We run supply carts for several hospitals and want to stop pushing them by hand.
We need a low battery vehicle that follows magnetic floor tape, drives under a castered cart, lifts its front wheels and tows it on its rear casters.

1. Volume: about 30 a year, built to order.
2. Load: carts of up to 400 kg, sometimes all at the front end. Speed 40 m/min, on floors that slope up to 2%.
3. Carts: the shelf's underside is 255 mm above the floor, with 450 mm clear between casters and open sides. Two sockets under the shelf, 316 mm apart across the cart, take 40 mm pointed pins. A pin's tip seats at 270 mm; from there the cart must rise 15 mm.
4. Vehicle: at most 1,350 mm long, for our elevators, and 105 kg, for our workshop lift table.
5. Floor: 50 mm tape, and bevelled thresholds up to 12 mm high, sometimes crossed at an angle. Our chargers (29 V, 10 A) have two sprung brushes 38 mm apart, standing 17 mm high.
6. Energy: 24 V, 300 W for 4 hours.
7. People: from full speed it stops within 300 mm, before it reaches anyone ahead. Wherever it works by touch alone, it presses with no more than 250 N.
8. Breakdown: with a flat battery and under a cart, staff must be able to isolate it, push it and lower the cart without taking anything off.
9. Hygiene and abuse: wiped down daily. Someone will step on the deck (800 N).
10. Cost: 12,000 euros to build, and no more than 10,000 euros of tooling in all.
11. Maker: a general machine builder with machining, sheet metal, welding, printing, painting and electrical assembly. Its usual suppliers offer castings, forgings, extrusions, gears, plastic and rubber moulding, forming, heat treatment, plating and circuit boards.

**Design reasoning**

**What the cart fixes**

The cart gives me 255 mm of height and 450 mm of width. I take 230 by 400 mm, which leaves 25 mm above and on each side for a cart that stands askew. The sockets put the pins at x = ±158 mm. A tip has to reach 270 + 15 = 285 mm, and parked it should lie below the deck, at 228 mm. That asks for 57 mm; I give the jacks 60.

If all 400 kg stand at the front end, each pin carries 200 × 9.81 = 1,962 N. I reckon the vehicle at 92 kg, so 492 kg move. At 2% rolling resistance and 2% slope the pull is 492 × 9.81 × 0.04 = 193 N.

**Keeping the wheels on the floor**

Two fixed drive wheels, 150 mm in diameter, steer by their difference in speed. A rigid frame on four wheels would lift one at a threshold taken at an angle. A single caster in the nose would cure that, but with everything on the pins the nose carries about 165 kg, and a 75 mm caster of this class is rated for 150. So two casters sit on an arm that rocks about a lengthwise pivot, with about 80 kg each. A 12 mm step under one of them tilts the arm atan(12/226) = 3.0°; rubber buffers stop it at 4°.

This has a price. The frame stands on a triangle of two wheels and one pivot. At the jacks it is only 105 mm wide to each side, and the pins are at 158. One loaded pin could tip the vehicle, so the cart's rear casters must share the roll, and both jacks halt if only one takes load.

**Two drives side by side**

Gearhead, motor and brake are 62 + 80 + 29 = 171 mm long. Two such lines on the wheel axis, with wheels and side plates, fill 342 + 80 + 24 = 446 mm of the 450. Instead each motor lies above the axle, one ahead of it and one behind, and drives its wheel by an 06B chain. Both sides then use the same pieces. The chain's 25:15 and the gearhead's 18:1 make 30:1. That gives 0.48 × 30 × 0.85 = 12 N m at each wheel, or 320 N for the pair against the 193 needed. At 3,000 rpm the wheels could run 47 m/min.

The wheel overhangs its outer bearing by 51 mm. At 1,600 N the 20 mm axle sees 82 N m, or 104 MPa, reversing with every turn. That calls for 42CrMo4, quenched and tempered, with ground fillets. The side plates are 12 mm milled aluminium, slotted so that the chain can be tightened in the vehicle.

**Sixty millimetres of lift in a flat vehicle**

A lift motor under its screw would need 148 mm for itself, 60 of stroke and 50 of guide: 258 mm before any floor clearance. So the motor stands beside the screw, and two equal gears of 38 teeth join them in a milled aluminium case. A Tr16 x 4 screw at 150 rpm lifts 10 mm/s. At about 36% efficiency, 4.5 N m gives 4.5 × 2π × 0.36 / 0.004 = 2.5 kN; I rate it at 2.4 kN after gear and bearing losses. Freshly greased, the screw only just locks itself, so the motor has a holding brake.

The pin is C45, hard-chromed, in a 50 mm bush. With the pin up, 400 N of braking force acts 65 mm above the bush. That is 26 N m, about 4 MPa in the pin: the socket sets its 40 mm, not strength.

**Frame and cover at thirty a year**

The frame is a pan of 4 mm S235 with folded rails, cross members and end walls, all laser-cut, bent and welded. It needs no tool of its own. With 400 kg on the pins the bending moment is 3,924 × 220 × 425 / 645 = 569 N m, and the rails' top edges see about 50 MPa.

The cost aim decides the cover. An injection mould for a shell 1,160 mm long would take more than the whole tooling budget. A vacuum-forming tool doesn't, if the shape has draft: 2° on the sides, 15° at the ends. One 3 mm ABS shell also wipes clean. It can't carry a foot, so a 5 mm aluminium plate is bonded under it, with a foam pad between, and rests on eight posts. Over the 340 mm between posts, 800 N makes 68 N m; spread over 250 mm of plate that is about 65 MPa. Chain guards, lamp holders and the scanner's shroud are printed in PA12, again without tools. The bumper skins do need a simple press mould.

**Stopping**

Each motor has a 1 N m spring-applied brake: 1 × 30 / 0.075 = 400 N at the floor, 800 for both. From 0.667 m/s, with 0.125 s of delay, the laden vehicle stops in 83 + 137 = 220 mm, or 240 down a 2% slope. No bumper is that deep, so a safety laser scanner looks ahead through an open slot in the nose.

Backward, and while it drives in under a cart, the scanner can't guard the way. There the speed monitors hold the vehicle to 4 m/min, from which it stops in 10 mm. Each bumper has a tape switch right behind its rubber skin and 16 mm of soft foam behind that. The switch closes after about 2 mm, and 11 mm of give remain.

**Supply, cables and breakdown**

Two 12.8 V, 50 Ah lithium iron phosphate batteries hold 1,280 Wh and weigh 11 kg. Lead at 35 Wh/kg would weigh 37 kg and bring the vehicle to 118. They sit behind the axle and put weight on the drive wheels. Drivers, fuses and contactors share one cross box, the controller and safety relay another. The main cables run between the jacks. Everything on the cover unplugs at two connectors.

A well in the right flank, below the cart's shelf, holds the battery isolator and a handle that releases both brakes by cable. Each lift screw ends under the pan in a 10 mm hexagon; 15 turns lower a pin by 60 mm.

**Assembly**

The frame is welded and coated, then takes its spring pins, posts and bumpers. The drive module, jacks and front axle are built on the bench, dropped over their pins and screwed from below. Floor sensors, service well, boxes, harness and batteries follow. The cover goes on last, with eight screws.

**Check**

- Volume and maker: met; every process suits 30 a year and is the maker's or its suppliers'.
- Load: strength met; 2.4 kN per jack against 1.96, casters at about 100 of 150 kg in a brake stop, rails at 50 of 235 MPa and the axle, doubled for its notches, at 208 of about 400. With all 400 kg at the front end the cart's rear casters can hardly steady it, so an off-centre load could tip the vehicle. Missed there, until each jack weighs its own pin with a force sensor and both set the cart down well before one pin takes (158 + 105) / 316 = 83%; an off-centre load is then to be tested.
- Speed and slope: met by calculation, save with a tail-loaded cart; 47 m/min possible, 320 N against 193.
- Cart: size met; 230 mm high, 400 wide. The drivers halt 1 mm short of each stop, so the tips reach 287 mm against 285. Tyres and frame may give no more than 2 mm under load, which is to be tested.
- Length: met, 1,200 of 1,350 mm. Mass: 92 of 105 kg estimated, to be weighed.
- Thresholds: clearance is 2 mm, less what the tyres give, which is to be measured; the charge contacts are lowest, at 14 mm. Pulling the casters up a bevel from standstill at full load is to be tested. The drive wheels carry twice as much: the drives' 640 N peak, less 97 N of rolling resistance, takes them up 543 / 3,200 = 17% at most. The bevels' slope is to be asked of the buyer; steeper ones need more torque.
- Tape: the guide sensor's 170 mm board reaches 60 mm past the 50 mm tape on each side; following it at full speed is to be tested.
- Charger: spacing and height met, but the brushes pass the guide sensor with only 1 mm to spare, less what the tyres give, so this is to be tested.
- Energy: met when new, 1,280 / 300 = 4.3 hours; below 1,200 / 1,280 = 94% of its capacity an aged battery falls short. Larger batteries, and room for them, are to be worked out.
- Stopping: 220 to 240 mm with half the cart's weight on the pins. The brakes need 1,333 N on the drive wheels and have about 1,900 at rest, some 300 less while braking. A cart loaded at its tail makes them skid: with nothing on the pins 1,900 − 1,962 × 425 / 645 = 607 N remain at rest and about 496 while braking, which grip with 298 N and need about 450 mm, or 630 down a 2% slope, more than the 600 mm that the scanner's field reaches ahead. Missed there; such a cart must be towed more slowly. I propose 25 m/min for it, from which the same grip stops it in 52 + 212 = 264 mm down that slope. This is to be tested, and the controller can tell such a cart only once the jacks weigh their pins. The brief's 40 m/min stays missed with it, unless the buyer agrees to 25 or the drive wheels get more weight.
- Seeing people: the slot limits the view to ±52°, so full width is covered only from about 85 mm ahead. Nearer than that, the corners have only the bumper, which can't stop the vehicle from full speed. Missed there. The scanner must see the full width right from the bumper on, through a slot 2 × 200 × 41 / 70 = 234 mm wide instead of 108. Stop button, optical link and two of the end wall's tabs must make way for it, and their new places are to be worked out; even then, someone who steps in within the stopping distance can be struck. The buyer must name the places where that is likely, so that it goes slower there, and the width of the carts: they are wider than the vehicle, and the field must cover them too.
- Touch force: to be tested. The foam takes about 120 N, the skin adds to it, and the stop uses 10 of the 11 mm.
- Breakdown: met for isolating and pushing, missed for lowering. The two pins have to be lowered by turns, a little at a time, since one loaded pin could tip the vehicle, and the hexagons are awkward to reach, 42 mm in from the side. A chain or shaft must join both lift screws, so that turning one lowers both pins; its way past the main cables between the jacks is to be worked out.
- Wiping: met for a damp cloth by the one-piece shell; the foam pad closes round the pins' collars. The scanner's slot and the flank's opening aren't sealed, so it can't be hosed down.
- Foot: to be tested, above all at the plate's free edges.
- Cost: not costed; quotes must settle the 12,000 euros a vehicle, and the 10,000 for the cover's forming tool and the bumpers' mould together. Folded sheet, the formed cover, printed parts and the same pieces left and right serve it.

**Next**

The changes named above aren't in the model that follows, and all hold up its release. Joined screws share their motors' torque, so motor current can't weigh each pin. Whether force sensors fit into the jacks is to be checked, and whether they weigh the pins closely enough to set limit and speed is to be tested.

design.py (build123d, millimetres) builds the pieces and their assembly, and ends with product, the parts list, where each made piece names the folder of its shop programs. Its other words: bodies: what moves as one, the first standing still; joins: how the copies of a body hold; joints: a tree, each at 0 in the pose drawn; stops: copies that meet at the end of a range; couples: gears, screws, belts and cables; rolls: how it runs on the floor; cables: drawn only; order: each copy with the way it comes from, and how far; show: about six seconds of the product at work; along: threaded on before the wire is fixed; carries: the load of its use; yearly: how many are made in a year; spec: the ratings, loads, sizes and flows of such a product; drives: what moves each axis; tools: tool points with their payload; tolerances: datums, sizes and fits that matter, by piece. Part 1 of 4:

FILE: design.py
"""Low-profile AGV that drives under a hospital cart, lifts its front wheels on two pins and tows it on its rear casters along magnetic tape.

x runs across, y along with the nose at -y, z up. Copy 1 of each pair is on the vehicle's left, at +x.
"""
import functools
import math

from build123d import *


WIDTH, LENGTH, HEIGHT = 400, 1200, 230
SIDES = (1, -1)
CHAMFER = 0.5
PLAY = 0.04  # comes off a shaft that runs or slides
TIGHT = 0.01  # goes onto a bearing seat, k5
CLEAR = {3: 3.4, 4: 4.5, 5: 5.5, 6: 6.6, 8: 9}  # ISO 273 medium
PITCH = {3: 0.5, 4: 0.7, 5: 0.8, 6: 1, 8: 1.25}
CLINCH = {4: (5.4, 7.9, 2), 5: (6.4, 8.7, 2), 6: (8.7, 11, 4)}  # hole, body, height
KEY_SEAT = {2: (1.2, 1), 4: (2.5, 1.8), 5: (3, 2.3), 6: (3.5, 2.8)}  # DIN 6885: depth in shaft and hub


def sin(angle):
    return math.sin(math.radians(angle))


def cos(angle):
    return math.cos(math.radians(angle))


def tan(angle):
    return math.tan(math.radians(angle))


def corners(x, y, centre=(0, 0)):
    return [(centre[0] + a * x, centre[1] + b * y) for a in SIDES for b in SIDES]


def pair(x, y=0):
    return [(s * x, y) for s in SIDES]


def circle_of(diameter, count, first=45):
    return [(diameter / 2 * cos(first + k * 360 / count), diameter / 2 * sin(first + k * 360 / count)) for k in range(count)]


COVER_T, COVER_Z = 3, 95
COVER_HALF_W, COVER_HALF_L, DECK_HALF_L = 197, 580, 350
SIDE_DRAFT, END_LEAN, SLOPE = 2, 15, 11
BROW_R, CREASE_R, EDGE_R = 60, 40, 8
SCOOP_Y, SCOOP_HALF_W, SCOOP_ANGLE, SCOOP_TAPER, SCOOP_BANK = -365, 145, 13.5, 21, 30
PIN_HOLE_D, CART_EYE_D, CART_EYE_Y = 52, 20, 94
DECK_SCREW_X, DECK_SCREW_Y, DECK_HOLE_D, DIMPLE_D, DIMPLE_DEPTH, COVER_WASHER = 170, 336, 11, 18, 4, (5.3, 15, 1)  # the cover floats 1.5 on its posts
WINDOW_W, WINDOW_H, WINDOW_R, WINDOW_V = 108, 40, 3.5, 35  # an open slot; V: up along the end face from the rim
SHROUD_T, SHROUD_LAP, SHROUD_GAP = 3, 5, 2.5
END_SCREW_X, END_SCREW_V, END_HOLE_D, END_WASHER = 174, 12, 8, (5.3, 15, 2)
STOP_AT, STOP_D = (-110, 32), 16
CUP_BORE, CUP_D, CUP_DEPTH, CUP_FLANGE = 34, 39, 13, (48, 2)  # sinks the stop button, so that the bumper meets a wall first
SERVICE_Y, SERVICE_Z, SERVICE_OPENING = 142, 185, (104, 48, 6)  # in the right flank, below a cart's shelf
LINK_AT, LINK_D = (113, 26), 12
BUTTON_PITCH, BUTTON_V, BUTTON_D, MAIN_SWITCH_AT = 30, 35, 22, (18, 77)  # V: down the tail's scoop
PANEL_PLAY = 0.2
LENS_X, LENS_W, LENS_T, LENS_V, LENS_TAIL, LENS_MARGIN = 155, 42, 2, 51, 32, 6  # margin: from each end to its screw
LAMP_ANGLE, LAMP_HOLE_D = 50, 20
LAMP_W, LAMP_L, LAMP_DEPTH, LAMP_ROOM, LAMP_SCREW_X, LAMP_PILOT_D = 42, 42, 12, (20, 30), 15.5, 2.3
BROW_TURN = 90 - END_LEAN - SLOPE
BROW_V = (HEIGHT - COVER_Z - (COVER_HALF_L - DECK_HALF_L) * tan(SLOPE)) * cos(SLOPE) / sin(BROW_TURN) - BROW_R * tan(BROW_TURN / 2)
FRONT = Plane((0, -COVER_HALF_L, COVER_Z), (1, 0, 0), (0, -cos(END_LEAN), sin(END_LEAN))).location
SCOOP_Z = HEIGHT + (SCOOP_Y + DECK_HALF_L) * tan(SLOPE)
TAIL = Plane((0, -SCOOP_Y, SCOOP_Z), (1, 0, 0), (0, sin(SCOOP_ANGLE), cos(SCOOP_ANGLE))).location
FLANK_AT = Plane(((SERVICE_Z - COVER_Z) * tan(SIDE_DRAFT) - COVER_HALF_W, SERVICE_Y, SERVICE_Z), (0, -1, 0), (-1, 0, 0)).location
STOP = FRONT * Pos(*STOP_AT, -CUP_DEPTH)
LAMPS = [FRONT * Pos(s * LENS_X, BROW_V, -BROW_R) * Rot(END_LEAN - LAMP_ANGLE, 0, 0) * Pos(0, 0, BROW_R - COVER_T) for s in SIDES]

# Deck plate: bonded under the cover on a foam pad, it bears a foot on eight posts
DECK_T, DECK_PLATE, DECK_R, TONGUE, JACK_NOTCH, BUTTON_ROOM, CART_EYE_ROOM_D = 5, (370, 696), 8, (300, 140), (70, 60), (100, 80), 24  # notch: from x, width
DECK_PAD, PAD_HUG = (368, 636, 6), 1  # the pad hugs the jack collars and the cart sensor, and keeps spills out
DECK_TOP = HEIGHT - COVER_T - DECK_PAD[2]
DECK_Z = DECK_TOP - DECK_T

# Bumpers: a rubber skin, the tape switch right behind it, and behind that a soft cushion that gives while the vehicle stops
BUMPER_Z, BUMPER_H, BUMPER_DEPTH, BUMPER_CORNER_R, BUMPER_EDGE_R, BUMPER_DRAFT = 57, 74, 24, 20, 8, 2
BUMPER_SKIN, BUMPER_LIP, CUSHION_H = 2.5, 10, 20
CARRIER_L, CARRIER_H, CARRIER_T, CARRIER_STUDS, STUD_L = 388, 64, 1.5, pair(75) + pair(170), 15  # the row of studs stands above the battery trays' lips
LEAD_AT, CARRIER_HOLE_D, LEAD_GROMMET = (110, 18), 16, (12, 8)
TAPE_W, TAPE_T, TAPE_WRAP = 16, 4, 60  # it runs this many degrees round each corner

# Frame
FLOOR_Z, RAIL_Z, PAN_T, PAN_R = 24, 94, 4, 4
PAN_TOP = FLOOR_Z + PAN_T
PAN_HALF_L = LENGTH / 2 - BUMPER_DEPTH - PAN_T
WELD_GAP = 0.3
TAB_W, TAB_V, TAB_X, TAB_RELIEF = 22, 24, (76, 144, END_SCREW_X), 4  # the inner four back the cover beside its fittings
TAB_GAP, WELL_NUT = 3, (9.5, 14, 13)  # the rubber flange of a well nut fills the gap and takes up the cover's length; hole, flange, body
SKIRT_GUIDE, SKIRT_GUIDE_Y, SKIRT_GUIDE_Z, SKIRT_PLAY, SKIRT_LEAD_IN = (12, 76), 295, 40, 1.5, (4, 10)
LOCATOR, LOCATOR_HOLE_D, LOCATOR_DEPTH = (6, 10), 6.3, 8  # spring pins in the frame, two under each module
CROSS_Z, CROSS_FLANGE, CROSS_HOLE_Y, CROSS_NOTCH = 76, 34, 22, 4
CROSS_HALF_W = WIDTH / 2 - PAN_T - WELD_GAP
FRONT_CROSS_Y, MID_CROSS_Y, REAR_CROSS_Y = -DECK_SCREW_Y - CROSS_HOLE_Y, -60, DECK_SCREW_Y - CROSS_HOLE_Y
BEAM_Y, BEAM_W = 72, 64  # box beam between jacks and drives
MIDDLE_NUT_X, INNER_NUT_X, OUTER_NUT_X = 30, 60, 120
NOSE_BEAM_W, NOSE_BEAM_H, NOSE_BEAM_STEP, HEAD_ROOM_D = 82, 44, (-484, 28), 14  # channel between the caster wells; ahead of the step it is lower, under the scanner
NOSE_FLOOR = PAN_TOP + PAN_T
POST_AF, POST_STUD, POST_TAP, POST_CHAMFER = 13, 10, 12, (10, 3)
POST_L, POST_SPIGOT = DECK_Z - CROSS_Z, (8, HEIGHT - DIMPLE_DEPTH - DECK_Z)  # the washer lands on the spigot and can't crush the cover

# Drives: z runs outward along the axle from the side plate's inner face
AXLE_Y, WHEEL_D, WHEEL_W, TRACK, PLATE_X = 210, 150, 40, 320, 102
AXLE_Z = WHEEL_D / 2
WHEEL_WELL = (48, 136, 20)
PLATE_T, PLATE_HALF_L, PLATE_LOW, PLATE_HIGH, PLATE_STEP, PLATE_R = 12, 100, 54, 136, (36, -2), 12
PLATE_FOOT_X, PLATE_TAP, TIE_AT, TIE_D, TIE_TAP = (-88, -55, 55, 88), 15, pair(88, 40), 16, 12
AXLE_BEARING, AXLE_BEARING_R, AXLE_FILLET = (20, 47, 14), 1, 0.8  # 6204-2RS; the shoulder's fillet clears the ring's corner
HOUSING_D, HOUSING_IN, HOUSING_OUT, HOUSING_LIP_D, FLANGE_D, FLANGE_T, HOUSING_SCREWS = 56, 50, 16, 41, 82, 8, circle_of(69, 4)
BEARING_GAP, AXLE_SHOULDER_D, AXLE_TAIL, AXLE_TAP, END_PLAY = 30, 26, 4, 16, 0.3
SHAFT_CLIP, BORE_CLIP = (19, 1.3, 1.2), (49.5, 1.85, 1.75)  # DIN 471 and 472: groove diameter, groove width, ring
SPROCKET_Z, SPROCKET_T, SPROCKET_L, SPACER_D = 19, 5.3, 25, 27
CHAIN_PITCH, ROLLER_D, CHAIN_LINKS, MOTOR_TEETH, WHEEL_TEETH = 9.525, 6.35, 42, 15, 25  # ISO 606 06B-1
MOTOR_REACH, MOTOR_ANGLE, CHAIN_TAKE_UP, TAKE_UP_OFFSET = 103.7, 119, 4, 1.5
WHEEL_Z = TRACK / 2 - WHEEL_W / 2 - PLATE_X
HUB_Z, HUB_L, RIM_D, RIM_BORE, HUB_HOLE_D, HUB_HOLES = SPROCKET_Z + SPROCKET_L, 26, 132, 116, 22, circle_of(80, 6, 30)
TYRE_EDGE_R = 4
AXLE_END = HUB_Z + HUB_L - 0.5
WHEEL_KEY, WHEEL_KEY_Z = (6, 45), 44
GEARHEAD_D, GEARHEAD_L, GEARHEAD_PILOT, GEARHEAD_SCREWS, GEARHEAD_RATIO = 80, 62, 50, circle_of(70, 4, 0), 18
TAKE_UP_SCREWS = [(x, y) for x, y in GEARHEAD_SCREWS if x > -GEARHEAD_PILOT / 2]  # the three that stand clear of wheel and rail: chains are set in the vehicle
OUTPUT_D, OUTPUT_KEY = 15, (5, 20)
MOTOR_D, MOTOR_L, ROTOR_D, ROTOR_SHAFT_D, GLAND_Z, GLAND_R = 76, 80, 38, 8, -132, 46
BRAKE_D, BRAKE_L, BRAKE_SCREWS, BRAKE_KEY, BRAKE_LEVER = 56, 29, circle_of(48, 3, 90), (2, 8), (3, 6, 46)  # lever: thickness, width, reach
LEVER_Z, CABLE_STOP_T, WIRE_REACH, WIRE_D = 10, 3, 42, 1.2  # the lever has 10 mm of travel toward the stop of its Bowden cable
GUARD_T, GUARD_ROOM, GUARD_CAP, GUARD_HOLE_D, GUARD_EAR, GUARD_SCREWS = 2, (88, 19), (38, 40), 61, (12, 4), [(90, s * 52) for s in SIDES]  # inside: width, depth
GUARD_FOOT, GUARD_CAP_X, GUARD_GAP = -90, 80, 1.5  # where the hood and its cap begin; its gap to the pan
MOTOR_END = -GEARHEAD_L - MOTOR_L
MOTOR_AT = (MOTOR_REACH * cos(MOTOR_ANGLE), MOTOR_REACH * sin(MOTOR_ANGLE))
MOTOR_MOUNT = Pos(*MOTOR_AT) * Rot(0, 0, MOTOR_ANGLE)
GUARD_MOUNT = Rot(0, 0, MOTOR_ANGLE) * Pos(0, 0, PLATE_T)
DRIVES = [Pos(0, AXLE_Y, AXLE_Z) * Rot(0, 0, turn) * Plane.YZ.offset(PLATE_X).location for turn in (0, 180)]

# Jacks
JACK_X, JACK_Y, STROKE = 158, -10, 60
PIN_D, PIN_TIP_Z, PIN_CONE, PIN_TIP_D, CHROME = 40, 228, 22, 4, 0.02
COLLAR_D, COLLAR_TOP = 46, 229
MODULE, GEAR_TEETH, BACKLASH, GEAR_W, GEAR_BOSS, GEAR_BORE, GEAR_KEY = 1.5, 38, 0.1, 13, (22, 1.5), 12, (4, 10)
GEAR_CENTRES = MODULE * GEAR_TEETH
CASE_H, CASE_END, CASE_W, CASE_R, GEAR_ROOM_D, GEAR_FLOOR = 34, 33.5, 84, 6, 62, 16
THRUST, THRUST_SEAT, THRUST_ROOM_D, FOOT_BUSH, FOOT_VENT_D = (12, 26, 9), 10, 27, (12, 14, 8), 12.5  # 51101
CASE_MIDDLE = (-GEAR_CENTRES / 2, 0)
LID_SCREWS, CASE_FEET, DOWELS = corners(50.5, 35, CASE_MIDDLE), corners(34, 35, CASE_MIDDLE), [(CASE_MIDDLE[0], s * 35) for s in SIDES]
DOWEL, DOWEL_SLIP_D, DOWEL_DEPTH, LID_TAP, CASE_TAP = (5, 16), 5.03, 10, 10, 15
LID_T, NECK_BEARING, NECK_D, COUNTERBORE = 12, (17, 30, 7), 26, (9.5, 5.5)  # 6903-2RS
BODY_W, BODY_R, BODY_TOP, LEDGE, SPIGOT, BODY_SCREWS, BODY_TAP = 54, 2, 212, (41, 3), (48, 2), corners(21, 21), 11
PIN_BUSH, WIPER, COLLAR_T, COLLAR_BORE, COLLAR_TAP = (40, 44, 50), (39.2, 44, 4), 5, 40.3, 9
LEAD_D, LEAD, LEAD_ROOT_D, NUT_BORE, NUT_ROOT_D, GROOVE_TIP, FLANK = 16, 4, 11.5, 12, 16.5, 1.4, 15  # ISO 2904 Tr16 x 4
SCREW_COLLAR, RELIEF, SCREW_FOOT_Z, SCREW_TOP_Z, THREAD_Z = (21, 2), (11.3, 8), 17, 176, 84
HAND_HEXAGON, HAND_HOLE_D = 10, 14  # the screw's foot stands out under the pan: 15 turns of a ratchet spanner, 7 N m against the motor's brake, lower a pin
NUT_BOSS, NUT_FLANGE, NUT_BODY, NUT_FLAT, NUT_ROOM_D, NUT_SCREWS = (21, 9), (43.4, 10), (24, 28), 20.5, 17.5, circle_of(32, 4)
NUT_REGISTER = NUT_BODY[0] - 0.2  # the nut finds its place on the screw before it is tightened
NUT_SINK, SCREW_RUN_OUT = (NUT_ROOM_D - NUT_BORE) / 2, (LEAD_D - RELIEF[0]) / 2  # 45 degree cones past the root: the threads end blunt
PIN_BORE, PIN_ROOT_R, PIN_TAP, GUIDE, CENTRE_HOLE = (18, 93), 0.8, 12, (6, 10), 3
LIMIT, LIMIT_X, LIMIT_OFFSET, LIMIT_HOLES, LIMIT_TAP = (12, 30, 8), 12.5, 9, (3, 11), 5.5
LIFT_D, LIFT_GEAR_L, LIFT_CAN_D, LIFT_CAN_L, LIFT_PILOT, LIFT_SCREWS, LIFT_SHOULDER_D = 56, 48, 52, 100, (32, 4), circle_of(44, 4), 15
GEAR_Z = PAN_TOP + THRUST_SEAT + THRUST[2]
LID_Z = PAN_TOP + CASE_H
BODY_Z = LID_Z + LID_T
NUT_Z = LID_Z + NECK_BEARING[2] + NUT_BOSS[1]  # down, the nut's boss lands on the neck bearing's inner ring
PIN_Z = NUT_Z + NUT_FLANGE[1]
GUIDE_Z = NUT_Z + NUT_FLANGE[1] / 2
LEDGE_Z = PIN_Z + STROKE  # up, the nut's flange lands under this ledge
BUSH_Z = LEDGE_Z + LEDGE[1]
COLLAR_SPIGOT = BODY_TOP - BUSH_Z - PIN_BUSH[2] - WIPER[2]
GUIDE_SLOT = (STROKE + 3, GUIDE[0] + 0.1)
LIFT_GLAND_Z = LIFT_GEAR_L + LIFT_CAN_L - 14
LIMITS = [(GUIDE_Z + LIMIT_OFFSET, 1), (GUIDE_Z + STROKE - LIMIT_OFFSET, -1)]  # height of a switch's middle, and its way up
CASES = [Pos(s * JACK_X, JACK_Y) * Rot(0, 0, 90 - 90 * s) for s in SIDES]
PINS = [Pos(s * JACK_X, JACK_Y) for s in SIDES]
LIFTS = [Pos(s * (JACK_X - GEAR_CENTRES), JACK_Y) for s in SIDES]

# Swing arm
CASTER_X, CASTER_Y, CASTER_WELL_D, PIVOT_Z, SWING = 113, -435, 144, 65, 4
CASTER_D, CASTER_W, CASTER_H, CASTER_TRAIL, CASTER_PLATE, CASTER_BOLTS = 75, 32, 100, 30, (100, 85, 3), corners(40, 30)
ARM_L, ARM_W, ARM_T, EAR_W, EAR_ROOT, EAR_END, ARM_R = 330, 88, 10, 30, 79, 12, 6
BLOCK_W, BLOCK_L, BLOCK_BELOW, BLOCK_SCREWS, BLOCK_TAP = 50, 76, 21, corners(18, 28), 14
PIVOT_BUSH, PIVOT_FLANGE, PIVOT_PLAY = (20, 26, 20), (32, 3), 0.4
FORK_T, FORK_R, FORK_W, FORK_TOP, FORK_SCREWS, FORK_LOCATORS = 6, 8, 62, 88, corners(21, 26), [(0, s * 22) for s in SIDES]
FORK_HALF_L = BLOCK_L / 2 + PIVOT_FLANGE[1] + PIVOT_PLAY + FORK_T
KEEPER, KEEPER_FLAT, KEEPER_SCREW_X, KEEPER_PLAY, PIVOT_STUB = (52, 16, 3), 6, 17, 0.2, 8
KEEPER_Z = PIVOT_Z + KEEPER_FLAT + KEEPER[1] / 2
BUFFER = (20, 15)

# Batteries
BATTERY, BATTERY_X, BATTERY_Y, POLE_X, POLE_Y = (166, 195, 125), 95, 452, 62, -78
SHEET_T, SHEET_R, TRAY_LIP, TRAY_PLAY = 1.5, 1.5, 18, 1.5
BATTERY_TOP = PAN_TOP + SHEET_T + BATTERY[2]
CLAMP, CLAMP_BOLTS, CLAMP_POST_L, PAD = (64, 104, 3), [(0, s * 40) for s in SIDES], 132, (18, 96, 8)
CLAMP_Z = PAN_TOP + CLAMP_POST_L

# Power box and control box: y points to the tall wall
POWER_BOX, POWER_Y, POWER_FEET, POWER_LOCATORS = (340, 85, 158), -142.5, corners(150, 20), pair(150)
CONTROL_BOX, CONTROL_Y, CONTROL_FEET, CONTROL_LOCATORS = (160, 118, 123), -259, corners(40, 40), pair(40)
LOW_WALL, LOW_END, HOOD_LAP, HOOD_GAP, HOOD_LIP, HOOD_SCREW_X, HOOD_SCREW_DROP = 66, 24, 5, 0.5, 20, 60, 10
VENT_W, VENT_PITCH, VENT_MARGIN, VENT_WEB = 5, 12, 14, 6
GROMMET, TRUNK_GROMMET, GROMMET_X = (25, 19), (40, 32), 45
LOW_GROMMET_Z, NOSE_GROMMET_Z, TRUNK_Z = 72, 88, 92
UNIT_DEPTH, TERMINAL_H, UNIT_TAP = 34, 6, 8
DRIVER_H, DRIVER_Z, DRIVER_SCREWS, WHEEL_DRIVER, JACK_DRIVER = 112, 112, [(0, 46), (0, 10)], (54, 56), (103, 36)  # x, width
DRIVER_PLUS_Z, DRIVER_MINUS_Z, BUS_Z = 163, 153, 62
SOCKET, SOCKET_Z, SOCKET_OUT, PLUG_L = (24, 26), 97, 3, 15
CONTACTOR, CONTACTOR_AT, CONTACTOR_SCREWS, STUD_Z = (40, 76), (145, 116), [(0, s * 28) for s in SIDES], 24
DIODE, DIODE_AT, DIODE_SCREWS, DIODE_POLE_X = (40, 26), (-145, 171), pair(12, -8), 10
FUSE_BLOCK, FUSE_BLOCK_Z, FUSE_BLOCK_SCREWS = (48, 64), 150, pair(16)
FUSE_TERMINALS = {  # x, z, width, height; "battery plus" feeds the charge, control and brake fuses, "drive plus" the four drivers' fuses
    "battery plus": (14, 126, 16, 8), "drive plus": (-14, 126, 16, 8), "minus bar": (0, 141, 44, 14),
    "charge fuse": (-16, 157, 8, 8), "control fuse": (0, 157, 8, 8), "brake fuse": (16, 157, 8, 8),
    "wheel fuse 1": (17, 173, 8, 8), "jack fuse 1": (6, 173, 8, 8), "jack fuse 2": (-6, 173, 8, 8), "wheel fuse 2": (-17, 173, 8, 8)}
RELAY, RELAY_Z, RELAY_SCREWS, RELAY_ROW = (45, 68, 66), 104, [(0, 22), (0, 2)], 26
BOARD_T, BOARD_HOLE_D, BOARD_R = 1.6, 3.2, 2
CONTROLLER, CONTROLLER_SCREWS, STANDOFF = (136, 100), corners(63, 45), (4.2, 10)
SOUNDER_AT, SOUND_PORT_D, MEMBRANE = (16, -38), 15, (25, 0.3)  # under the board; it sounds through a membrane in the floor
BOARD_TOP = PAN_TOP + STANDOFF[1] + BOARD_T
SOCKETS = {"supply": (-47, 38), "panel": (0, 36), "cart": (-24, 22), "drivers": (47, 38), "relay": (29, 18),
           "guide": (-48, -38), "right lamp": (-48, -24), "obstacle": (-42, -10), "marker": (48, -38), "left lamp": (48, -24), "link": (42, -10)}
POWER = Pos(0, POWER_Y, PAN_TOP)
CONTROL = Pos(0, CONTROL_Y, PAN_TOP) * Rot(0, 0, 180)
POWER_WALL = Plane.XZ.offset(SHEET_T - POWER_Y - POWER_BOX[1] / 2).location
CONTROL_WALL = Rot(0, 0, 180) * Plane.XZ.offset(SHEET_T + CONTROL_Y - CONTROL_BOX[1] / 2).location

# Sensors and charge contacts
# The contacts are the lowest things in their lane, 14 above the floor; the charger's brushes stand 17 high and pass under the guide sensor, at 18
GUIDE_Y, GUIDE_CASE, GUIDE_SCREW_X, GUIDE_LEDGE, GUIDE_FLOOR, GUIDE_ROOM_R, GUIDE_RAMP = -547, (214, 42, 6), 96, 1.7, 1.2, 4, 3
GUIDE_BOARD, GUIDE_BOARD_R, GUIDE_SOCKET_X, GUIDE_HOLE_D, GUIDE_BOOT_H = (170, 32), 4, -58, 25, 18
GASKET_W, GASKET_T, GASKET_SEAT, SINK_D = 2.5, 1.5, 1, 11.2  # ISO 10642 M5
BARREL_D, BARREL_L, MARKER_AT, MARKER_Z = 18, 50, (150, GUIDE_Y), 18
SCANNER, SCANNER_Z, SCANNER_Y, SCANNER_SCREWS = (80, 95, 80), 128, -490, pair(22, -31)  # z: the plane that it scans
SCANNER_BASE, SCANNER_FOOT, SCANNER_HOOD, SCANNER_OUTLET = 42, -67, (64, 52), (10, 24, 20)
SCANNER_AXIS_Y = SCANNER_Y - SCANNER[2] / 2
STAND_W, STAND_FOOT, STAND_TOP, STAND_HOLE_Y = 60, 30, 106, SCANNER_Y - 17
STAND_SCREWS, STAND_LOCATORS = pair(18, STAND_HOLE_Y), pair(7, STAND_HOLE_Y)
BRIDGE_T, BRIDGE_Y, BRIDGE_TOP, BRIDGE_HALF_W, BRIDGE_HEAD, BRIDGE_FOOT, ARCH = 3, 112, 200, 92, (22, 34), 52, (48, 112)
CHARGE_BASE, CHARGE_BOSS, CHARGE_SCREW_X, CHARGE_R = (110, 66, 4), (62, 44, 15), 45, 5
CONTACT, CONTACT_X, CONTACT_SCREW_Y, CONTACT_RAMP = (20, 62, 6), 19, 13, 3
SLEEVE, SLEEVE_HOLE_D = (5.5, 10, 21), 10.5  # it stands free of the block: the terminal screw clamps lug, sleeve and contact metal to metal
LUG_W, LUG_T, LUG_L, LUG_TUBE = 8.5, 1.7, 20, (3.1, 4.8, 7)
TERMINAL_WASHER, SPRING_WASHER = (5.3, 10, 1), (5.1, 9.2, 1.2)  # ISO 7089 and DIN 127 B
SADDLE_BASE, BREAKER, PANEL_PLUG = (76, 22, 4), (42, 22, 30), (40, 22, 24)
SADDLE_X = (INNER_NUT_X + OUTER_NUT_X) / 2

# Service well: battery isolator and brake release stand on the frame, and are worked through the right flank with the cover on
SERVICE_X, SERVICE_T, SERVICE_R, SERVICE_WELL, SERVICE_FEET = -160, 6, 8, (112, 56, 28), [(-104, BEAM_Y), (-124, BEAM_Y)]
SERVICE_FOOT, SERVICE_NECKS, SERVICE_CHIN = (65, 48), (54, 24), 33  # the bracket's front and rear edges slant from these heights; its chin clears the wheel
ISOLATOR_AT, HANDLE_AT = pair(27)
ISOLATOR, ISOLATOR_STUD, ISOLATOR_STEM, ISOLATOR_SPINDLE, ISOLATOR_PEG = (50, 28), (12, 12, 11), 8, (6, 6), (6, -21)  # stud: diameter, length, offset
ISOLATOR_LEVER, RELEASE_HANDLE, BOWDEN_D = (40, 12, 11), (36, 9, 17), 4  # length, width, height
SERVICE = Plane((SERVICE_X, SERVICE_Y, SERVICE_Z), (0, -1, 0), (-1, 0, 0)).location

# Cable fixings
P_CLIP_D, P_CLIP_W, P_CLIP_WALL, P_CLIP_LEGS, P_CLIP_SCREW_X = 30, 15, 2.8, (33.5, 2.2), 26  # DIN 3016-1
TIE_W, TIE_T, EDGE_CLIP_Y, EDGE_CLIP_LOOP, TIE_MOUNT_AT, TIE_MOUNT_LOOP = 4.8, 1.2, (-470, -395), (6, 12, 7), (110, -325), (0, 8, 4.5)  # loop: x, z, radius

UP = (Align.CENTER, Align.CENTER, Align.MIN)
DOWN = (Align.CENTER, Align.CENTER, Align.MAX)
FLIP = Rot(180, 0, 0)


def bent(points, thickness, radius):
    """Section of a bent sheet: the points run along one face, and the metal lies to their left."""
    face = [Vector(p) for p in points]
    ways = [(b - a).normalized() for a, b in zip(face, face[1:])]
    lefts = [Vector(-w.Y, w.X) for w in ways]
    back = [p + (a + b) * thickness / (1 + a.dot(b)) for p, a, b in zip(face, lefts[:1] + lefts, lefts + lefts[-1:])]
    with BuildSketch() as section:
        Polygon(*face, *back[::-1], align=None)
        for k in range(1, len(face) - 1):
            outside, inside = (face[k], back[k]) if ways[k - 1].cross(ways[k]).Z > 0 else (back[k], face[k])
            fillet(section.vertices().sort_by_distance(outside)[0], radius + thickness)
            fillet(section.vertices().sort_by_distance(inside)[0], radius)
    return section.sketch


def half_section(*points):
    """Half the section of a round piece, from (diameter, z)."""
    with BuildSketch(Plane.XZ) as section:
        Polygon(*[(d / 2, z) for d, z in points], align=None)
    return section.sketch


def rim(part, diameter, z):
    """The round edges of that diameter at that height."""
    return [e for e in part.edges().filter_by(GeomType.CIRCLE) if abs(2 * e.radius - diameter) < 0.005 and abs(e.arc_center.Z - z) < 0.005]


def key_seat(key, shaft_d, z):
    """The closed keyway of a shaft along z, on its +x side."""
    with BuildPart() as seat:
        with BuildSketch(Plane.YZ.offset(shaft_d / 2 - KEY_SEAT[key[0]][0])):
            with Locations((0, z)):
                SlotOverall(key[1], key[0], rotation=90)
        extrude(amount=key[0])
    return seat.part


def keyed_bore(key, shaft_d):
    with BuildSketch() as bore:
        Circle(shaft_d / 2)
        Rectangle(shaft_d / 2 + KEY_SEAT[key[0]][1], key[0], align=(Align.MIN, Align.CENTER))
    return bore.sketch


def keyed(key, shaft_d, z):
    """Where the key lies in such a keyway."""
    return Pos(shaft_d / 2 - KEY_SEAT[key[0]][0], 0, z) * Rot(0, 90, 0)


# Cover and what it carries

@functools.cache
def cover_form(wall, below=0):
    """The cover as a solid, less a wall all round, carried on below its rim."""
    low, top = COVER_Z - below, HEIGHT - wall
    end = COVER_HALF_L - wall / cos(END_LEAN) + below * tan(END_LEAN)
    crease = DECK_HALF_L - wall * tan(SLOPE / 2)
    brow_y = (end - (top - low + crease * tan(SLOPE)) * tan(END_LEAN)) / (1 - tan(SLOPE) * tan(END_LEAN))
    brow_z = top - (brow_y - crease) * tan(SLOPE)
    foot = COVER_HALF_W - wall / cos(SIDE_DRAFT) + below * tan(SIDE_DRAFT)
    head = foot - HEIGHT * tan(SIDE_DRAFT)
    scoops = [Plane((0, s * SCOOP_Y, SCOOP_Z), (s, 0, 0), (0, -s * sin(SCOOP_ANGLE), cos(SCOOP_ANGLE))).offset(-wall) for s in SIDES]
    with BuildPart() as form:
        with BuildSketch(Plane.YZ) as side:
            Polygon((-end, low), (end, low), (brow_y, brow_z), (crease, top), (-crease, top), (-brow_y, brow_z), align=None)
            fillet(side.vertices().group_by(Axis.Y)[1], BROW_R - wall)
            fillet(side.vertices().group_by(Axis.Y)[-1], CREASE_R - wall)
        extrude(amount=WIDTH, both=True)
        with BuildSketch(Plane.XZ):
            Polygon((-foot, low), (foot, low), (head, low + HEIGHT), (-head, low + HEIGHT), align=None)
        extrude(amount=LENGTH, both=True, mode=Mode.INTERSECT)
        flanks = form.faces().sort_by(Axis.X)
        fillet([e for f in (flanks[0], flanks[-1]) for e in f.edges() if e.center().Z > low + 1], EDGE_R - wall)
        for scoop in scoops:  # between the cheeks of nose and tail
            for rise in (0, 12):
                wide = SCOOP_HALF_W + (wall * tan(SCOOP_BANK / 2) + rise / tan(SCOOP_BANK)) / cos(SCOOP_TAPER)
                with BuildSketch(scoop.offset(rise)):
                    Polygon(*[(s * (wide + v * tan(SCOOP_TAPER)), v) for s, v in ((-1, -220), (1, -220), (1, 8), (-1, 8))], align=None)
            loft(mode=Mode.SUBTRACT)
        floor = DIMPLE_D / 2 + wall * tan(45 / 2)
        with Locations([(x, y, top - DIMPLE_DEPTH) for x, y in corners(DECK_SCREW_X, DECK_SCREW_Y)]):  # the deck screws lie flush
            Cone(floor, floor + 2 * DIMPLE_DEPTH, 2 * DIMPLE_DEPTH, align=UP, mode=Mode.SUBTRACT)
    return form.part


END_SCREWS = [Rot(0, 0, turn) * FRONT * Pos(x, v) for turn in (0, 180) for x, v in pair(END_SCREW_X, END_SCREW_V)]  # the rear two
BUTTONS = [TAIL * Pos(k * BUTTON_PITCH, BUTTON_V) for k in (-1, 0, 1)]
LENSES = [FRONT * Pos(x, v) for x, v in pair(LENS_X, LENS_V + LENS_MARGIN)]
LENS_HOLES = [Location(), Pos(0, BROW_V - LENS_V - LENS_MARGIN, -BROW_R) * Rot(-BROW_TURN, 0, 0) * Pos(0, LENS_TAIL - LENS_MARGIN, BROW_R)]
LENS_SCREWS = [lens * hole for hole in LENS_HOLES for lens in LENSES]
COVER_HOLES = [
    *[(Pos(x, y, HEIGHT - DIMPLE_DEPTH), DECK_HOLE_D) for x, y in corners(DECK_SCREW_X, DECK_SCREW_Y)],
    *[(place, END_HOLE_D) for place in END_SCREWS],
    *[(place, BUTTON_D + PANEL_PLAY) for place in (*BUTTONS, TAIL * Pos(*MAIN_SWITCH_AT))],
    *[(place, CLEAR[3]) for place in LENS_SCREWS],
    *[(place * Pos(0, 0, COVER_T), LAMP_HOLE_D) for place in LAMPS],
    (FRONT * Pos(*LINK_AT), LINK_D + PANEL_PLAY),
]


def make_cover():
    with BuildPart() as cover:
        add(cover_form(0))
        add(cover_form(COVER_T, 5), mode=Mode.SUBTRACT)
        with BuildSketch(Plane.XY.offset(HEIGHT)):
            with Locations(pair(JACK_X, JACK_Y)):
                Circle(PIN_HOLE_D / 2)
            with Locations((0, CART_EYE_Y)):
                Circle(CART_EYE_D / 2)
        extrude(amount=-COVER_T - 1, mode=Mode.SUBTRACT)
        with BuildSketch(Plane(FRONT)):
            with Locations((0, WINDOW_V)):
                RectangleRounded(WINDOW_W, WINDOW_H, WINDOW_R)
            with Locations(STOP_AT):
                Circle(CUP_BORE / 2)
        with BuildSketch(Plane(FLANK_AT)):
            RectangleRounded(*SERVICE_OPENING)
        extrude(amount=2 * COVER_T, both=True, mode=Mode.SUBTRACT)
        for place, diameter in COVER_HOLES:
            with Locations(place):
                Cylinder(diameter / 2, 4 * COVER_T, mode=Mode.SUBTRACT)
    return cover.part


POSTS = corners(DECK_SCREW_X, DECK_SCREW_Y)
MIDDLE_POSTS = pair(DECK_SCREW_X, BEAM_Y) + pair(DECK_SCREW_X, MID_CROSS_Y - CROSS_HOLE_Y)


def make_deck_plate():
    """A tongue at each end follows the scoop, at the pad's distance."""
    knee = -SCOOP_Y - (DECK_TOP - SCOOP_Z + (HEIGHT - DECK_TOP) / cos(SCOOP_ANGLE)) / tan(SCOOP_ANGLE)
    tip_y, tip_z = knee + TONGUE[1] * cos(SCOOP_ANGLE), DECK_TOP - TONGUE[1] * sin(SCOOP_ANGLE)
    with BuildPart() as plate:
        extrude(Plane.YZ * bent([(tip_y, tip_z), (knee, DECK_TOP), (-knee, DECK_TOP), (-tip_y, tip_z)], DECK_T, DECK_T), WIDTH, both=True)
        with BuildSketch() as outline:
            RectangleRounded(*DECK_PLATE, DECK_R)
            Rectangle(TONGUE[0], LENGTH)
            fillet([v for v in outline.vertices() if abs(v.X) < TONGUE[0] / 2 + 1 and abs(v.Y) < knee], DECK_T / 2)
            with Locations(pair(JACK_NOTCH[0] + WIDTH / 4, JACK_Y)):
                RectangleRounded(WIDTH / 2, JACK_NOTCH[1], 2 * DECK_R, mode=Mode.SUBTRACT)
            for places, diameter in ((POSTS + MIDDLE_POSTS, DECK_HOLE_D), ([(0, CART_EYE_Y)], CART_EYE_ROOM_D)):
                with Locations(places):
                    Circle(diameter / 2, mode=Mode.SUBTRACT)
        extrude(amount=HEIGHT, mode=Mode.INTERSECT)
        fillet([e for e in plate.edges() if abs(e.center().Y) > tip_y - DECK_T and e.length < DECK_T + 1], DECK_R)
        with BuildSketch(Plane(TAIL)):
            with Locations((0, (BUTTON_V + MAIN_SWITCH_AT[1]) / 2)):
                RectangleRounded(*BUTTON_ROOM, DECK_R)
        extrude(amount=-3 * DECK_T, mode=Mode.SUBTRACT)
    return plate.part


def make_deck_pad():
    with BuildPart() as pad:
        with BuildSketch():
            RectangleRounded(*DECK_PAD[:2], DECK_R)
            for places, diameter in ((pair(JACK_X, JACK_Y), COLLAR_D - PAD_HUG), ([(0, CART_EYE_Y)], BARREL_D - PAD_HUG), (MIDDLE_POSTS, DECK_HOLE_D),
                                     (placed(LIFTS, [(0, 0)]), LIFT_D)):
                with Locations(places):
                    Circle(diameter / 2, mode=Mode.SUBTRACT)
        extrude(amount=DECK_PAD[2])
    return pad.part


def make_stop_button_cup():
    """Its floor, as thick as the cover, lies below z = 0; its flange is solvent-welded behind the end face."""
    top = CUP_DEPTH - COVER_T
    with BuildPart() as cup:
        revolve(half_section((STOP_D + PANEL_PLAY, -COVER_T), (CUP_D, -COVER_T), (CUP_D, top - CUP_FLANGE[1]), (CUP_FLANGE[0], top - CUP_FLANGE[1]), (CUP_FLANGE[0], top),
                             (CUP_BORE, top), (CUP_BORE, 0), (STOP_D + PANEL_PLAY, 0)), Axis.Z)
    return cup.part


def make_scanner_shroud():
    """Lines the open slot and closes round the scanner's hood; nothing stands in the beam, and it lifts off with the cover."""
    mouth = Plane(FRONT * Pos(0, WINDOW_V, -COVER_T))
    with BuildPart() as shroud:
        with BuildSketch(mouth):
            RectangleRounded(WINDOW_W + 2 * SHROUD_T, WINDOW_H + 2 * SHROUD_T, WINDOW_R + SHROUD_T)
        extrude(amount=SCANNER[2], dir=(0, 1, 0))
        split(bisect_by=Plane.XZ.offset(-SCANNER_AXIS_Y - SHROUD_T))
        with BuildSketch(mouth):
            RectangleRounded(WINDOW_W + 2 * SHROUD_LAP, WINDOW_H + 2 * SHROUD_LAP, WINDOW_R + SHROUD_LAP)
        extrude(amount=-SHROUD_T)
        with BuildPart(mode=Mode.SUBTRACT):
            with BuildSketch(mouth):
                RectangleRounded(WINDOW_W, WINDOW_H, WINDOW_R)
            extrude(amount=SCANNER[2], dir=(0, 1, 0))
            split(bisect_by=Plane.XZ.offset(-SCANNER_AXIS_Y))
        with Locations((0, SCANNER_AXIS_Y, SCANNER_Z + SCANNER_FOOT + SCANNER_BASE)):
            Cone(SCANNER_HOOD[0] / 2 + SHROUD_GAP, SCANNER_HOOD[1] / 2 + SHROUD_GAP, SCANNER[1] - SCANNER_BASE, align=UP, mode=Mode.SUBTRACT)
    return shroud.part


def make_indicator_lens():
    """Lies on the end face, follows the brow and runs out on the slope; the origin is on its lower screw."""
    knee = BROW_V - LENS_V - LENS_MARGIN + BROW_R * tan(BROW_TURN / 2)
    tail = BROW_R * tan(BROW_TURN / 2) + LENS_TAIL
    with BuildPart() as lens:
        section = bent([(-LENS_MARGIN, 0), (knee, 0), (knee + tail * cos(BROW_TURN), -tail * sin(BROW_TURN))], LENS_T, BROW_R)
        extrude(Plane.YZ * section, LENS_W / 2, both=True)
        ends = lens.faces().sort_by(SortBy.AREA)[:2]
        fillet([e for f in ends for e in f.edges().sort_by(SortBy.LENGTH)[:2]], 2)
        with Locations(LENS_HOLES):
            Cylinder(CLEAR[3] / 2, 3 * LENS_T, mode=Mode.SUBTRACT)
    return lens.part


def make_lamp_holder():
    with BuildPart() as holder:
        Box(LAMP_W, LAMP_L, LAMP_DEPTH, align=DOWN)
        with Locations((0, 0, COVER_T - BROW_R)):
            Cylinder(BROW_R - COVER_T, 2 * LAMP_W, rotation=(0, 90, 0), mode=Mode.INTERSECT)
        with BuildSketch():
            RectangleRounded(*LAMP_ROOM, 3)
        extrude(amount=-LAMP_DEPTH, mode=Mode.SUBTRACT)
        with BuildSketch(Plane.XY.offset(-LAMP_DEPTH)):
            with Locations(pair(LAMP_SCREW_X)):
                Circle(LAMP_PILOT_D / 2)
        extrude(amount=LAMP_DEPTH - 2, mode=Mode.SUBTRACT)
    return holder.part


def board(size, radius, screws):
    with BuildPart() as blank:
        with BuildSketch():
            RectangleRounded(*size, radius)
            for screw in screws:
                with Locations(screw):
                    Circle(BOARD_HOLE_D / 2, mode=Mode.SUBTRACT)
        extrude(amount=BOARD_T)
    return blank.part


def make_lamp_board():
    return board((LAMP_W, LAMP_L), BOARD_R, pair(LAMP_SCREW_X))


def make_controller_board():
    return board(CONTROLLER, BOARD_R, CONTROLLER_SCREWS)


def make_guide_sensor_board():
    return board(GUIDE_BOARD, GUIDE_BOARD_R, [])


# Bumpers: z points away from the end wall

def bumper_form(wall=0):
    """The bumper as a solid, less a wall all round."""
    half_h, half_w, deep = BUMPER_H / 2 - wall / cos(BUMPER_DRAFT), WIDTH / 2 - wall / cos(BUMPER_DRAFT), BUMPER_DEPTH - wall
    tall, wide = half_h - deep * tan(BUMPER_DRAFT), half_w - deep * tan(BUMPER_DRAFT)
    with BuildPart() as form:
        with BuildSketch(Plane.XZ) as plan:
            Polygon((-half_w, 0), (half_w, 0), (wide, deep), (-wide, deep), align=None)
            fillet(plan.vertices().group_by(Axis.Y)[-1], BUMPER_CORNER_R - wall)
        extrude(amount=BUMPER_H, both=True)
        with BuildSketch(Plane.YZ):
            Polygon((-half_h, 0), (half_h, 0), (tall, deep), (-tall, deep), align=None)
        extrude(amount=WIDTH, both=True, mode=Mode.INTERSECT)
        flats = form.faces().sort_by(Axis.Y)
        fillet([e for f in (flats[0], flats[-1]) for e in f.edges() if e.center().Z > 1], BUMPER_EDGE_R - wall)
    return form.part


def make_bumper():
    """A hollow skin; its two inner lips are bonded to the carrier."""
    with BuildPart() as bumper:
        with BuildSketch(Plane.XY.offset(CARRIER_T)):
            Rectangle(LENGTH, LENGTH)
            Rectangle(LENGTH, BUMPER_H - 2 * (BUMPER_SKIN + BUMPER_LIP), mode=Mode.SUBTRACT)
        extrude(amount=BUMPER_SKIN)
        add(bumper_form(), mode=Mode.INTERSECT)
        with BuildPart():
            add(bumper_form())
            add(bumper_form(BUMPER_SKIN), mode=Mode.SUBTRACT)
    return bumper.part


CORNER_Z = BUMPER_DEPTH - BUMPER_CORNER_R
CORNER_X = WIDTH / 2 - CORNER_Z * tan(BUMPER_DRAFT) - BUMPER_CORNER_R / cos(BUMPER_DRAFT)
CUSHION_R = BUMPER_CORNER_R - BUMPER_SKIN - TAPE_T


def bumper_plan(radius, back):
    """Follows the bumper's face and corners at that radius, as far back as that depth."""
    with BuildSketch() as plan:
        with Locations((0, CORNER_Z)):
            SlotCenterToCenter(2 * CORNER_X, 2 * radius)
        with Locations((0, back)):
            Rectangle(WIDTH, BUMPER_DEPTH, align=(Align.CENTER, Align.MIN), mode=Mode.INTERSECT)
    return plan.sketch


def make_bumper_cushion():
    """Open-cell foam, 16 deep: it gives 13 mm."""
    with BuildPart() as cushion:
        extrude(bumper_plan(CUSHION_R, CARRIER_T), CUSHION_H)
    return cushion.part


def make_bumper_carrier():
    with BuildPart() as carrier:
        with BuildSketch():
            RectangleRounded(CARRIER_L, CARRIER_H, 4)
            with Locations(LEAD_AT):
                Circle(CARRIER_HOLE_D / 2, mode=Mode.SUBTRACT)
            with Locations(CARRIER_STUDS):
                Circle(5 / 2, mode=Mode.SUBTRACT)
        extrude(amount=CARRIER_T)
    return carrier.part


# Frame

def placed(frames, points):
    """Points of each frame, on the floor plan."""
    return [tuple((frame * Pos(*p)).position)[:2] for frame in frames for p in points]


PLATE_FEET = placed(DRIVES, [(x, 0, PLATE_T / 2) for x in PLATE_FOOT_X])
JACK_FEET = placed(CASES, CASE_FEET)
FORK_FEET = placed([Pos(0, CASTER_Y)], FORK_SCREWS)
BOX_FEET = placed([POWER], POWER_FEET) + placed([CONTROL], CONTROL_FEET)
FLOOR_NUTS = pair(GUIDE_SCREW_X, GUIDE_Y) + pair(CHARGE_SCREW_X, AXLE_Y)
CLAMP_NUTS = placed([Pos(0, BATTERY_Y)], CLAMP_BOLTS)
PAN_LOCATORS = placed(DRIVES, [(0, 0, PLATE_T / 2)]) + placed(CASES, DOWELS) + placed([POWER], POWER_LOCATORS) + placed([CONTROL], CONTROL_LOCATORS)
NOSE_LOCATORS = placed([Pos(0, CASTER_Y)], FORK_LOCATORS) + STAND_LOCATORS
SOUND_PORT = placed([Pos(0, CONTROL_Y)], [SOUNDER_AT])


def make_frame_pan():
    """The cut edges of the rails, and of the wells and access holes underneath, are broken 0.3; both ends are welded to the end walls, and the seams dressed flush."""
    half, tall = WIDTH / 2, RAIL_Z - FLOOR_Z
    with BuildPart() as pan:
        section = bent([(-half, tall), (-half, 0), (half, 0), (half, tall)], PAN_T, PAN_R)
        extrude(Plane.XZ * section, PAN_HALF_L, both=True)
        with BuildSketch():
            with Locations(pair(TRACK / 2, AXLE_Y)):
                RectangleRounded(*WHEEL_WELL)
            with Locations((0, AXLE_Y)):
                RectangleRounded(CHARGE_BOSS[0] + 1, CHARGE_BOSS[1] + 1, CHARGE_R)
            for places, diameter in ((pair(CASTER_X, CASTER_Y), CASTER_WELL_D), (PLATE_FEET + JACK_FEET, CLEAR[6]), (FORK_FEET + STAND_SCREWS, HEAD_ROOM_D),
                                     (BOX_FEET, CLEAR[5]), (FLOOR_NUTS, CLINCH[5][0]), (CLAMP_NUTS, CLINCH[6][0]),
                                     ([MARKER_AT], BARREL_D + 0.5), ([(GUIDE_SOCKET_X, GUIDE_Y)], GUIDE_HOLE_D),
                                     (SOUND_PORT, SOUND_PORT_D), (PAN_LOCATORS, LOCATOR[0]), (pair(JACK_X, JACK_Y), HAND_HOLE_D)):
                with Locations(places):
                    Circle(diameter / 2)
        extrude(amount=PAN_T, mode=Mode.SUBTRACT)
    return pan.part


END_TABS = [Pos(0, PAN_HALF_L) * place * Pos(0, 0, -COVER_T - TAB_GAP) for place in END_SCREWS[:2]]


def make_end_wall():
    """Closes the pan at y = 0; its tabs lean in behind the cover's end face."""
    tip = (Pos(0, PAN_HALF_L) * FRONT * Pos(0, TAB_V, -COVER_T - TAB_GAP)).position
    knee = tip.Z - (tip.Y + PAN_T) / tan(END_LEAN)
    tabs = [(s * x, knee - TAB_RELIEF) for s in SIDES for x in TAB_X]
    with BuildPart() as wall:
        with BuildSketch(Plane.XZ) as outline:
            with Locations((0, (FLOOR_Z + RAIL_Z) / 2)):
                Rectangle(WIDTH, RAIL_Z - FLOOR_Z)
            fillet(outline.vertices().group_by(Axis.Y)[0], PAN_R + PAN_T)
            with Locations((0, BUMPER_Z)):
                with Locations(LEAD_AT):
                    Circle(LEAD_GROMMET[0] / 2, mode=Mode.SUBTRACT)
                with Locations(CARRIER_STUDS):
                    Circle(CLEAR[5] / 2, mode=Mode.SUBTRACT)
            with Locations(tabs):
                Rectangle(TAB_W + 2 * TAB_RELIEF, TAB_V, align=(Align.CENTER, Align.MIN), mode=Mode.SUBTRACT)
        extrude(amount=PAN_T)
        tab = bent([(tip.Y, tip.Z), (-PAN_T, knee), (-PAN_T, knee - TAB_RELIEF - 1)], PAN_T, PAN_R)
        for x, _ in tabs:
            extrude(Plane.YZ.offset(x) * tab, TAB_W / 2, both=True)
        with Locations(END_TABS):
            Cylinder(WELL_NUT[0] / 2, 3 * PAN_T, mode=Mode.SUBTRACT)
    return wall.part


def make_skirt_guide():
    """Welded on edge to the rail, at x = 0; it leads the cover's side down and backs it."""
    (wide, tall), step, back = SKIRT_GUIDE, RAIL_Z - SKIRT_GUIDE_Z, WIDTH / 2 - PAN_T - COVER_HALF_W + COVER_T + SKIRT_PLAY
    with BuildPart() as guide:
        with BuildSketch():
            Polygon((-wide, 0), (0, 0), (0, step - PAN_T), (-back, step), (-back, tall - SKIRT_LEAD_IN[1]), (-back - SKIRT_LEAD_IN[0], tall), (-wide, tall), align=None)
        extrude(amount=PAN_T)
    return guide.part


def cross_piece(points, holes):
    """A bent section from side to side of the pan, notched to clear its bends, with holes for clinch nuts on top."""
    with BuildPart() as member:
        extrude(Plane.YZ * bent(points, PAN_T, PAN_R), CROSS_HALF_W, both=True)
        feet = member.edges().filter_by(Axis.Y).group_by(Axis.Z)[0]
        chamfer(feet, CROSS_NOTCH)
        with Locations([(x, y, CROSS_Z - PAN_TOP) for x, y in holes]):
            Hole(CLINCH[6][0] / 2, PAN_T)
    return member.part


def make_cross_member():
    tall = CROSS_Z - PAN_TOP
    holes = [p for x in (MIDDLE_NUT_X, INNER_NUT_X, OUTER_NUT_X, DECK_SCREW_X) for p in pair(x, CROSS_HOLE_Y)]
    return cross_piece([(CROSS_FLANGE, tall), (0, tall), (0, 0)], holes)

def make_jack_beam():
    half, tall = BEAM_W / 2, CROSS_Z - PAN_TOP
    return cross_piece([(half, 0), (half, tall), (-half, tall), (-half, 0)], [*pair(INNER_NUT_X), (P_CLIP_SCREW_X, 0), *[(x, 0) for x, _ in SERVICE_FEET], *pair(DECK_SCREW_X)])


def make_nose_beam():
    """Carries the swing arm's pivot, from the end wall to the first cross member."""
    half = NOSE_BEAM_W / 2
    with BuildPart() as beam:
        section = bent([(-half, NOSE_BEAM_H), (-half, 0), (half, 0), (half, NOSE_BEAM_H)], PAN_T, PAN_R)
        extrude(Plane.XZ.offset(-FRONT_CROSS_Y) * section, PAN_HALF_L + FRONT_CROSS_Y, dir=(0, -1, 0))
        with BuildSketch(Plane.YZ):
            with Locations(NOSE_BEAM_STEP):
                RectangleRounded(LENGTH, LENGTH, PAN_R, align=(Align.MAX, Align.MIN))
        extrude(amount=NOSE_BEAM_W, both=True, mode=Mode.SUBTRACT)
        for places, diameter in ((FORK_FEET, CLEAR[6]), (STAND_SCREWS, CLEAR[5]), (NOSE_LOCATORS, LOCATOR[0])):
            with Locations(places):
                Hole(diameter / 2)
    return beam.part


def tray(width, depth, near, far, ends):
    """A folded tray on z = 0, with open corners: the walls at -y and +y and the two ends have their own heights."""
    x, y, bend = width / 2, depth / 2, SHEET_R + SHEET_T
    with BuildPart() as folded:
        Box(width - 2 * bend, depth - 2 * bend, SHEET_T, align=UP)
        extrude(Plane.YZ * bent([(-y, near), (-y, 0), (y, 0), (y, far)], SHEET_T, SHEET_R), x - bend - SHEET_T, both=True)
        extrude(Plane.XZ * bent([(-x, ends), (-x, 0), (x, 0), (x, ends)], SHEET_T, SHEET_R), y - bend - SHEET_T, both=True)
    return folded.part


def make_battery_tray():
    room = 2 * (TRAY_PLAY + SHEET_T)
    return tray(BATTERY[0] + room, BATTERY[1] + room, TRAY_LIP, TRAY_LIP, TRAY_LIP)


def make_battery_clamp():
    with BuildPart() as clamp:
        with BuildSketch():
            RectangleRounded(*CLAMP[:2], 8)
            with Locations(CLAMP_BOLTS):
                Circle(CLEAR[5] / 2, mode=Mode.SUBTRACT)
        extrude(amount=CLAMP[2])
    return clamp.part


POST_PROFILE = [(5, -POST_STUD), (6, 0.5 - POST_STUD), (6, -2), (4.6, -2), (4.6, 0)]


def post_head(length, spigot):
    """From the top down: a spigot with its lead-in, or a chamfer."""
    if spigot:
        top = length + spigot[1]
        return [(spigot[0] - 2 * CHAMFER, top), (spigot[0], top - CHAMFER), (spigot[0], length)]
    face_d, drop = POST_CHAMFER
    return [(face_d, length), (face_d + 2 * drop, length - drop)]


def hexagon_post(length, spigot=None):
    """An M6 stud below, M5 tapped above."""
    head = post_head(length, spigot)
    top, foot = head[0][1], head[-1][1]
    with BuildPart() as post:
        with BuildSketch():
            RegularPolygon(POST_AF / 2, 6, major_radius=False)
        extrude(amount=top)
        revolve(half_section(*head, (2 * POST_AF, foot), (2 * POST_AF, top)), Axis.Z, mode=Mode.SUBTRACT)
        revolve(half_section((0, 0), (0, -POST_STUD), *POST_PROFILE), Axis.Z)
        with Locations((0, 0, top)):
            Hole(5 / 2, POST_TAP)
    return post.part


def make_cover_post():
    return hexagon_post(POST_L, POST_SPIGOT)


def make_clamp_post():
    return hexagon_post(CLAMP_POST_L)


# Drives

PLATE_LOCATOR = Pos(0, PAN_TOP - AXLE_Z, PLATE_T / 2) * Rot(90, 0, 0)
PLATE_FOOT_TAPS = [Pos(x, 0) * PLATE_LOCATOR for x in PLATE_FOOT_X]
GUARD_TAPS = [GUARD_MOUNT * Pos(x, y) for x, y in GUARD_SCREWS]


def make_drive_plate():
    bottom = PAN_TOP - AXLE_Z
    with BuildPart() as plate:
        with BuildSketch() as outline:
            Polygon((-PLATE_HALF_L, bottom), (PLATE_HALF_L, bottom), (PLATE_HALF_L, PLATE_LOW), (PLATE_STEP[0], PLATE_LOW),
                    (PLATE_STEP[1], PLATE_HIGH), (-PLATE_HALF_L, PLATE_HIGH), align=None)
            fillet([v for v in outline.vertices() if v.Y > 0], PLATE_R)
            Circle(HOUSING_D / 2, mode=Mode.SUBTRACT)
            with Locations(HOUSING_SCREWS):
                Circle(6 / 2, mode=Mode.SUBTRACT)
            with Locations(TIE_AT):
                Circle(CLEAR[6] / 2, mode=Mode.SUBTRACT)
            with Locations(MOTOR_MOUNT * Pos(TAKE_UP_OFFSET, 0)):  # slots: the motor slides away from the axle to take up the chain
                SlotCenterToCenter(CHAIN_TAKE_UP, GEARHEAD_PILOT + 0.1, mode=Mode.SUBTRACT)
                with Locations(TAKE_UP_SCREWS):
                    SlotCenterToCenter(CHAIN_TAKE_UP, CLEAR[6], mode=Mode.SUBTRACT)
        extrude(amount=PLATE_T)
        chamfer(rim(plate.part, HOUSING_D, 0), CHAMFER)
        with Locations(PLATE_FOOT_TAPS):
            Hole(6 / 2, PLATE_TAP)
        with Locations(PLATE_LOCATOR):
            Hole(LOCATOR_HOLE_D / 2, LOCATOR_DEPTH)
        with Locations(GUARD_TAPS):
            Hole(4 / 2)
    return plate.part


def make_chain_guard():
    """Lies on the side plate, with the axle at the origin and the motor on +x. The pan closes its foot; it slides off along +x with the wheel in place."""
    reach = MOTOR_REACH + TAKE_UP_OFFSET
    rooms = ((GUARD_FOOT, reach, *GUARD_ROOM), (GUARD_CAP_X, reach + CHAIN_TAKE_UP / 2, *GUARD_CAP))

    def arch(start, centre, width):
        with BuildSketch() as outline:
            with Locations((centre, 0)):
                Circle(width / 2)
                Rectangle(centre - start, width, align=(Align.MAX, Align.CENTER))
        return outline.sketch

    with BuildPart() as guard:
        with BuildSketch():
            SlotCenterPoint((GUARD_SCREWS[0][0], 0), GUARD_SCREWS[0], GUARD_EAR[0])
        extrude(amount=GUARD_EAR[1])
        for start, centre, width, depth in rooms:
            extrude(arch(start, centre, width + 2 * GUARD_T), depth + GUARD_T)
        for _, centre, width, depth in rooms:
            extrude(arch(GUARD_FOOT, centre, width), depth, mode=Mode.SUBTRACT)
        extrude(arch(GUARD_FOOT, 0, GUARD_HOLE_D), GUARD_CAP[1], mode=Mode.SUBTRACT)
        split(bisect_by=Plane(GUARD_MOUNT.inverse() * Pos(0, PAN_TOP + GUARD_GAP - AXLE_Z) * Rot(-90, 0, 0)))
        with Locations(GUARD_SCREWS):
            Hole(CLEAR[4] / 2)
    return guard.part


def make_tie_bar():
    with BuildPart() as bar:
        Cylinder(TIE_D / 2, 2 * PLATE_X)
        chamfer(bar.edges().filter_by(GeomType.CIRCLE), CHAMFER)
        with Locations(Pos(0, 0, PLATE_X), FLIP * Pos(0, 0, PLATE_X)):
            Hole(6 / 2, TIE_TAP)
    return bar.part


INNER_BEARING_Z = -BEARING_GAP - AXLE_BEARING[2]
BORE_CLIP_Z = INNER_BEARING_Z - END_PLAY - BORE_CLIP[1]


def make_bearing_housing():
    with BuildPart() as housing:
        with Locations((0, 0, -HOUSING_IN)):
            Cylinder((HOUSING_D - PLAY) / 2, HOUSING_IN + HOUSING_OUT, align=UP)
        Cylinder(FLANGE_D / 2, FLANGE_T, align=DOWN)
        Hole(HOUSING_LIP_D / 2)
        with Locations((0, 0, AXLE_BEARING[2])):
            Cylinder(AXLE_BEARING[1] / 2, HOUSING_IN + AXLE_BEARING[2], align=DOWN, mode=Mode.SUBTRACT)
        ends = housing.edges().filter_by(GeomType.CIRCLE).group_by(Axis.Z)
        chamfer(ends[0] + rim(housing.part, HOUSING_D - PLAY, HOUSING_OUT) + rim(housing.part, FLANGE_D, 0) + rim(housing.part, FLANGE_D, -FLANGE_T), CHAMFER)
        with Locations((0, 0, BORE_CLIP_Z)):
            Cylinder(BORE_CLIP[0] / 2, BORE_CLIP[1], align=UP, mode=Mode.SUBTRACT)
        with Locations(HOUSING_SCREWS):
            Hole(CLEAR[6] / 2)
    return housing.part
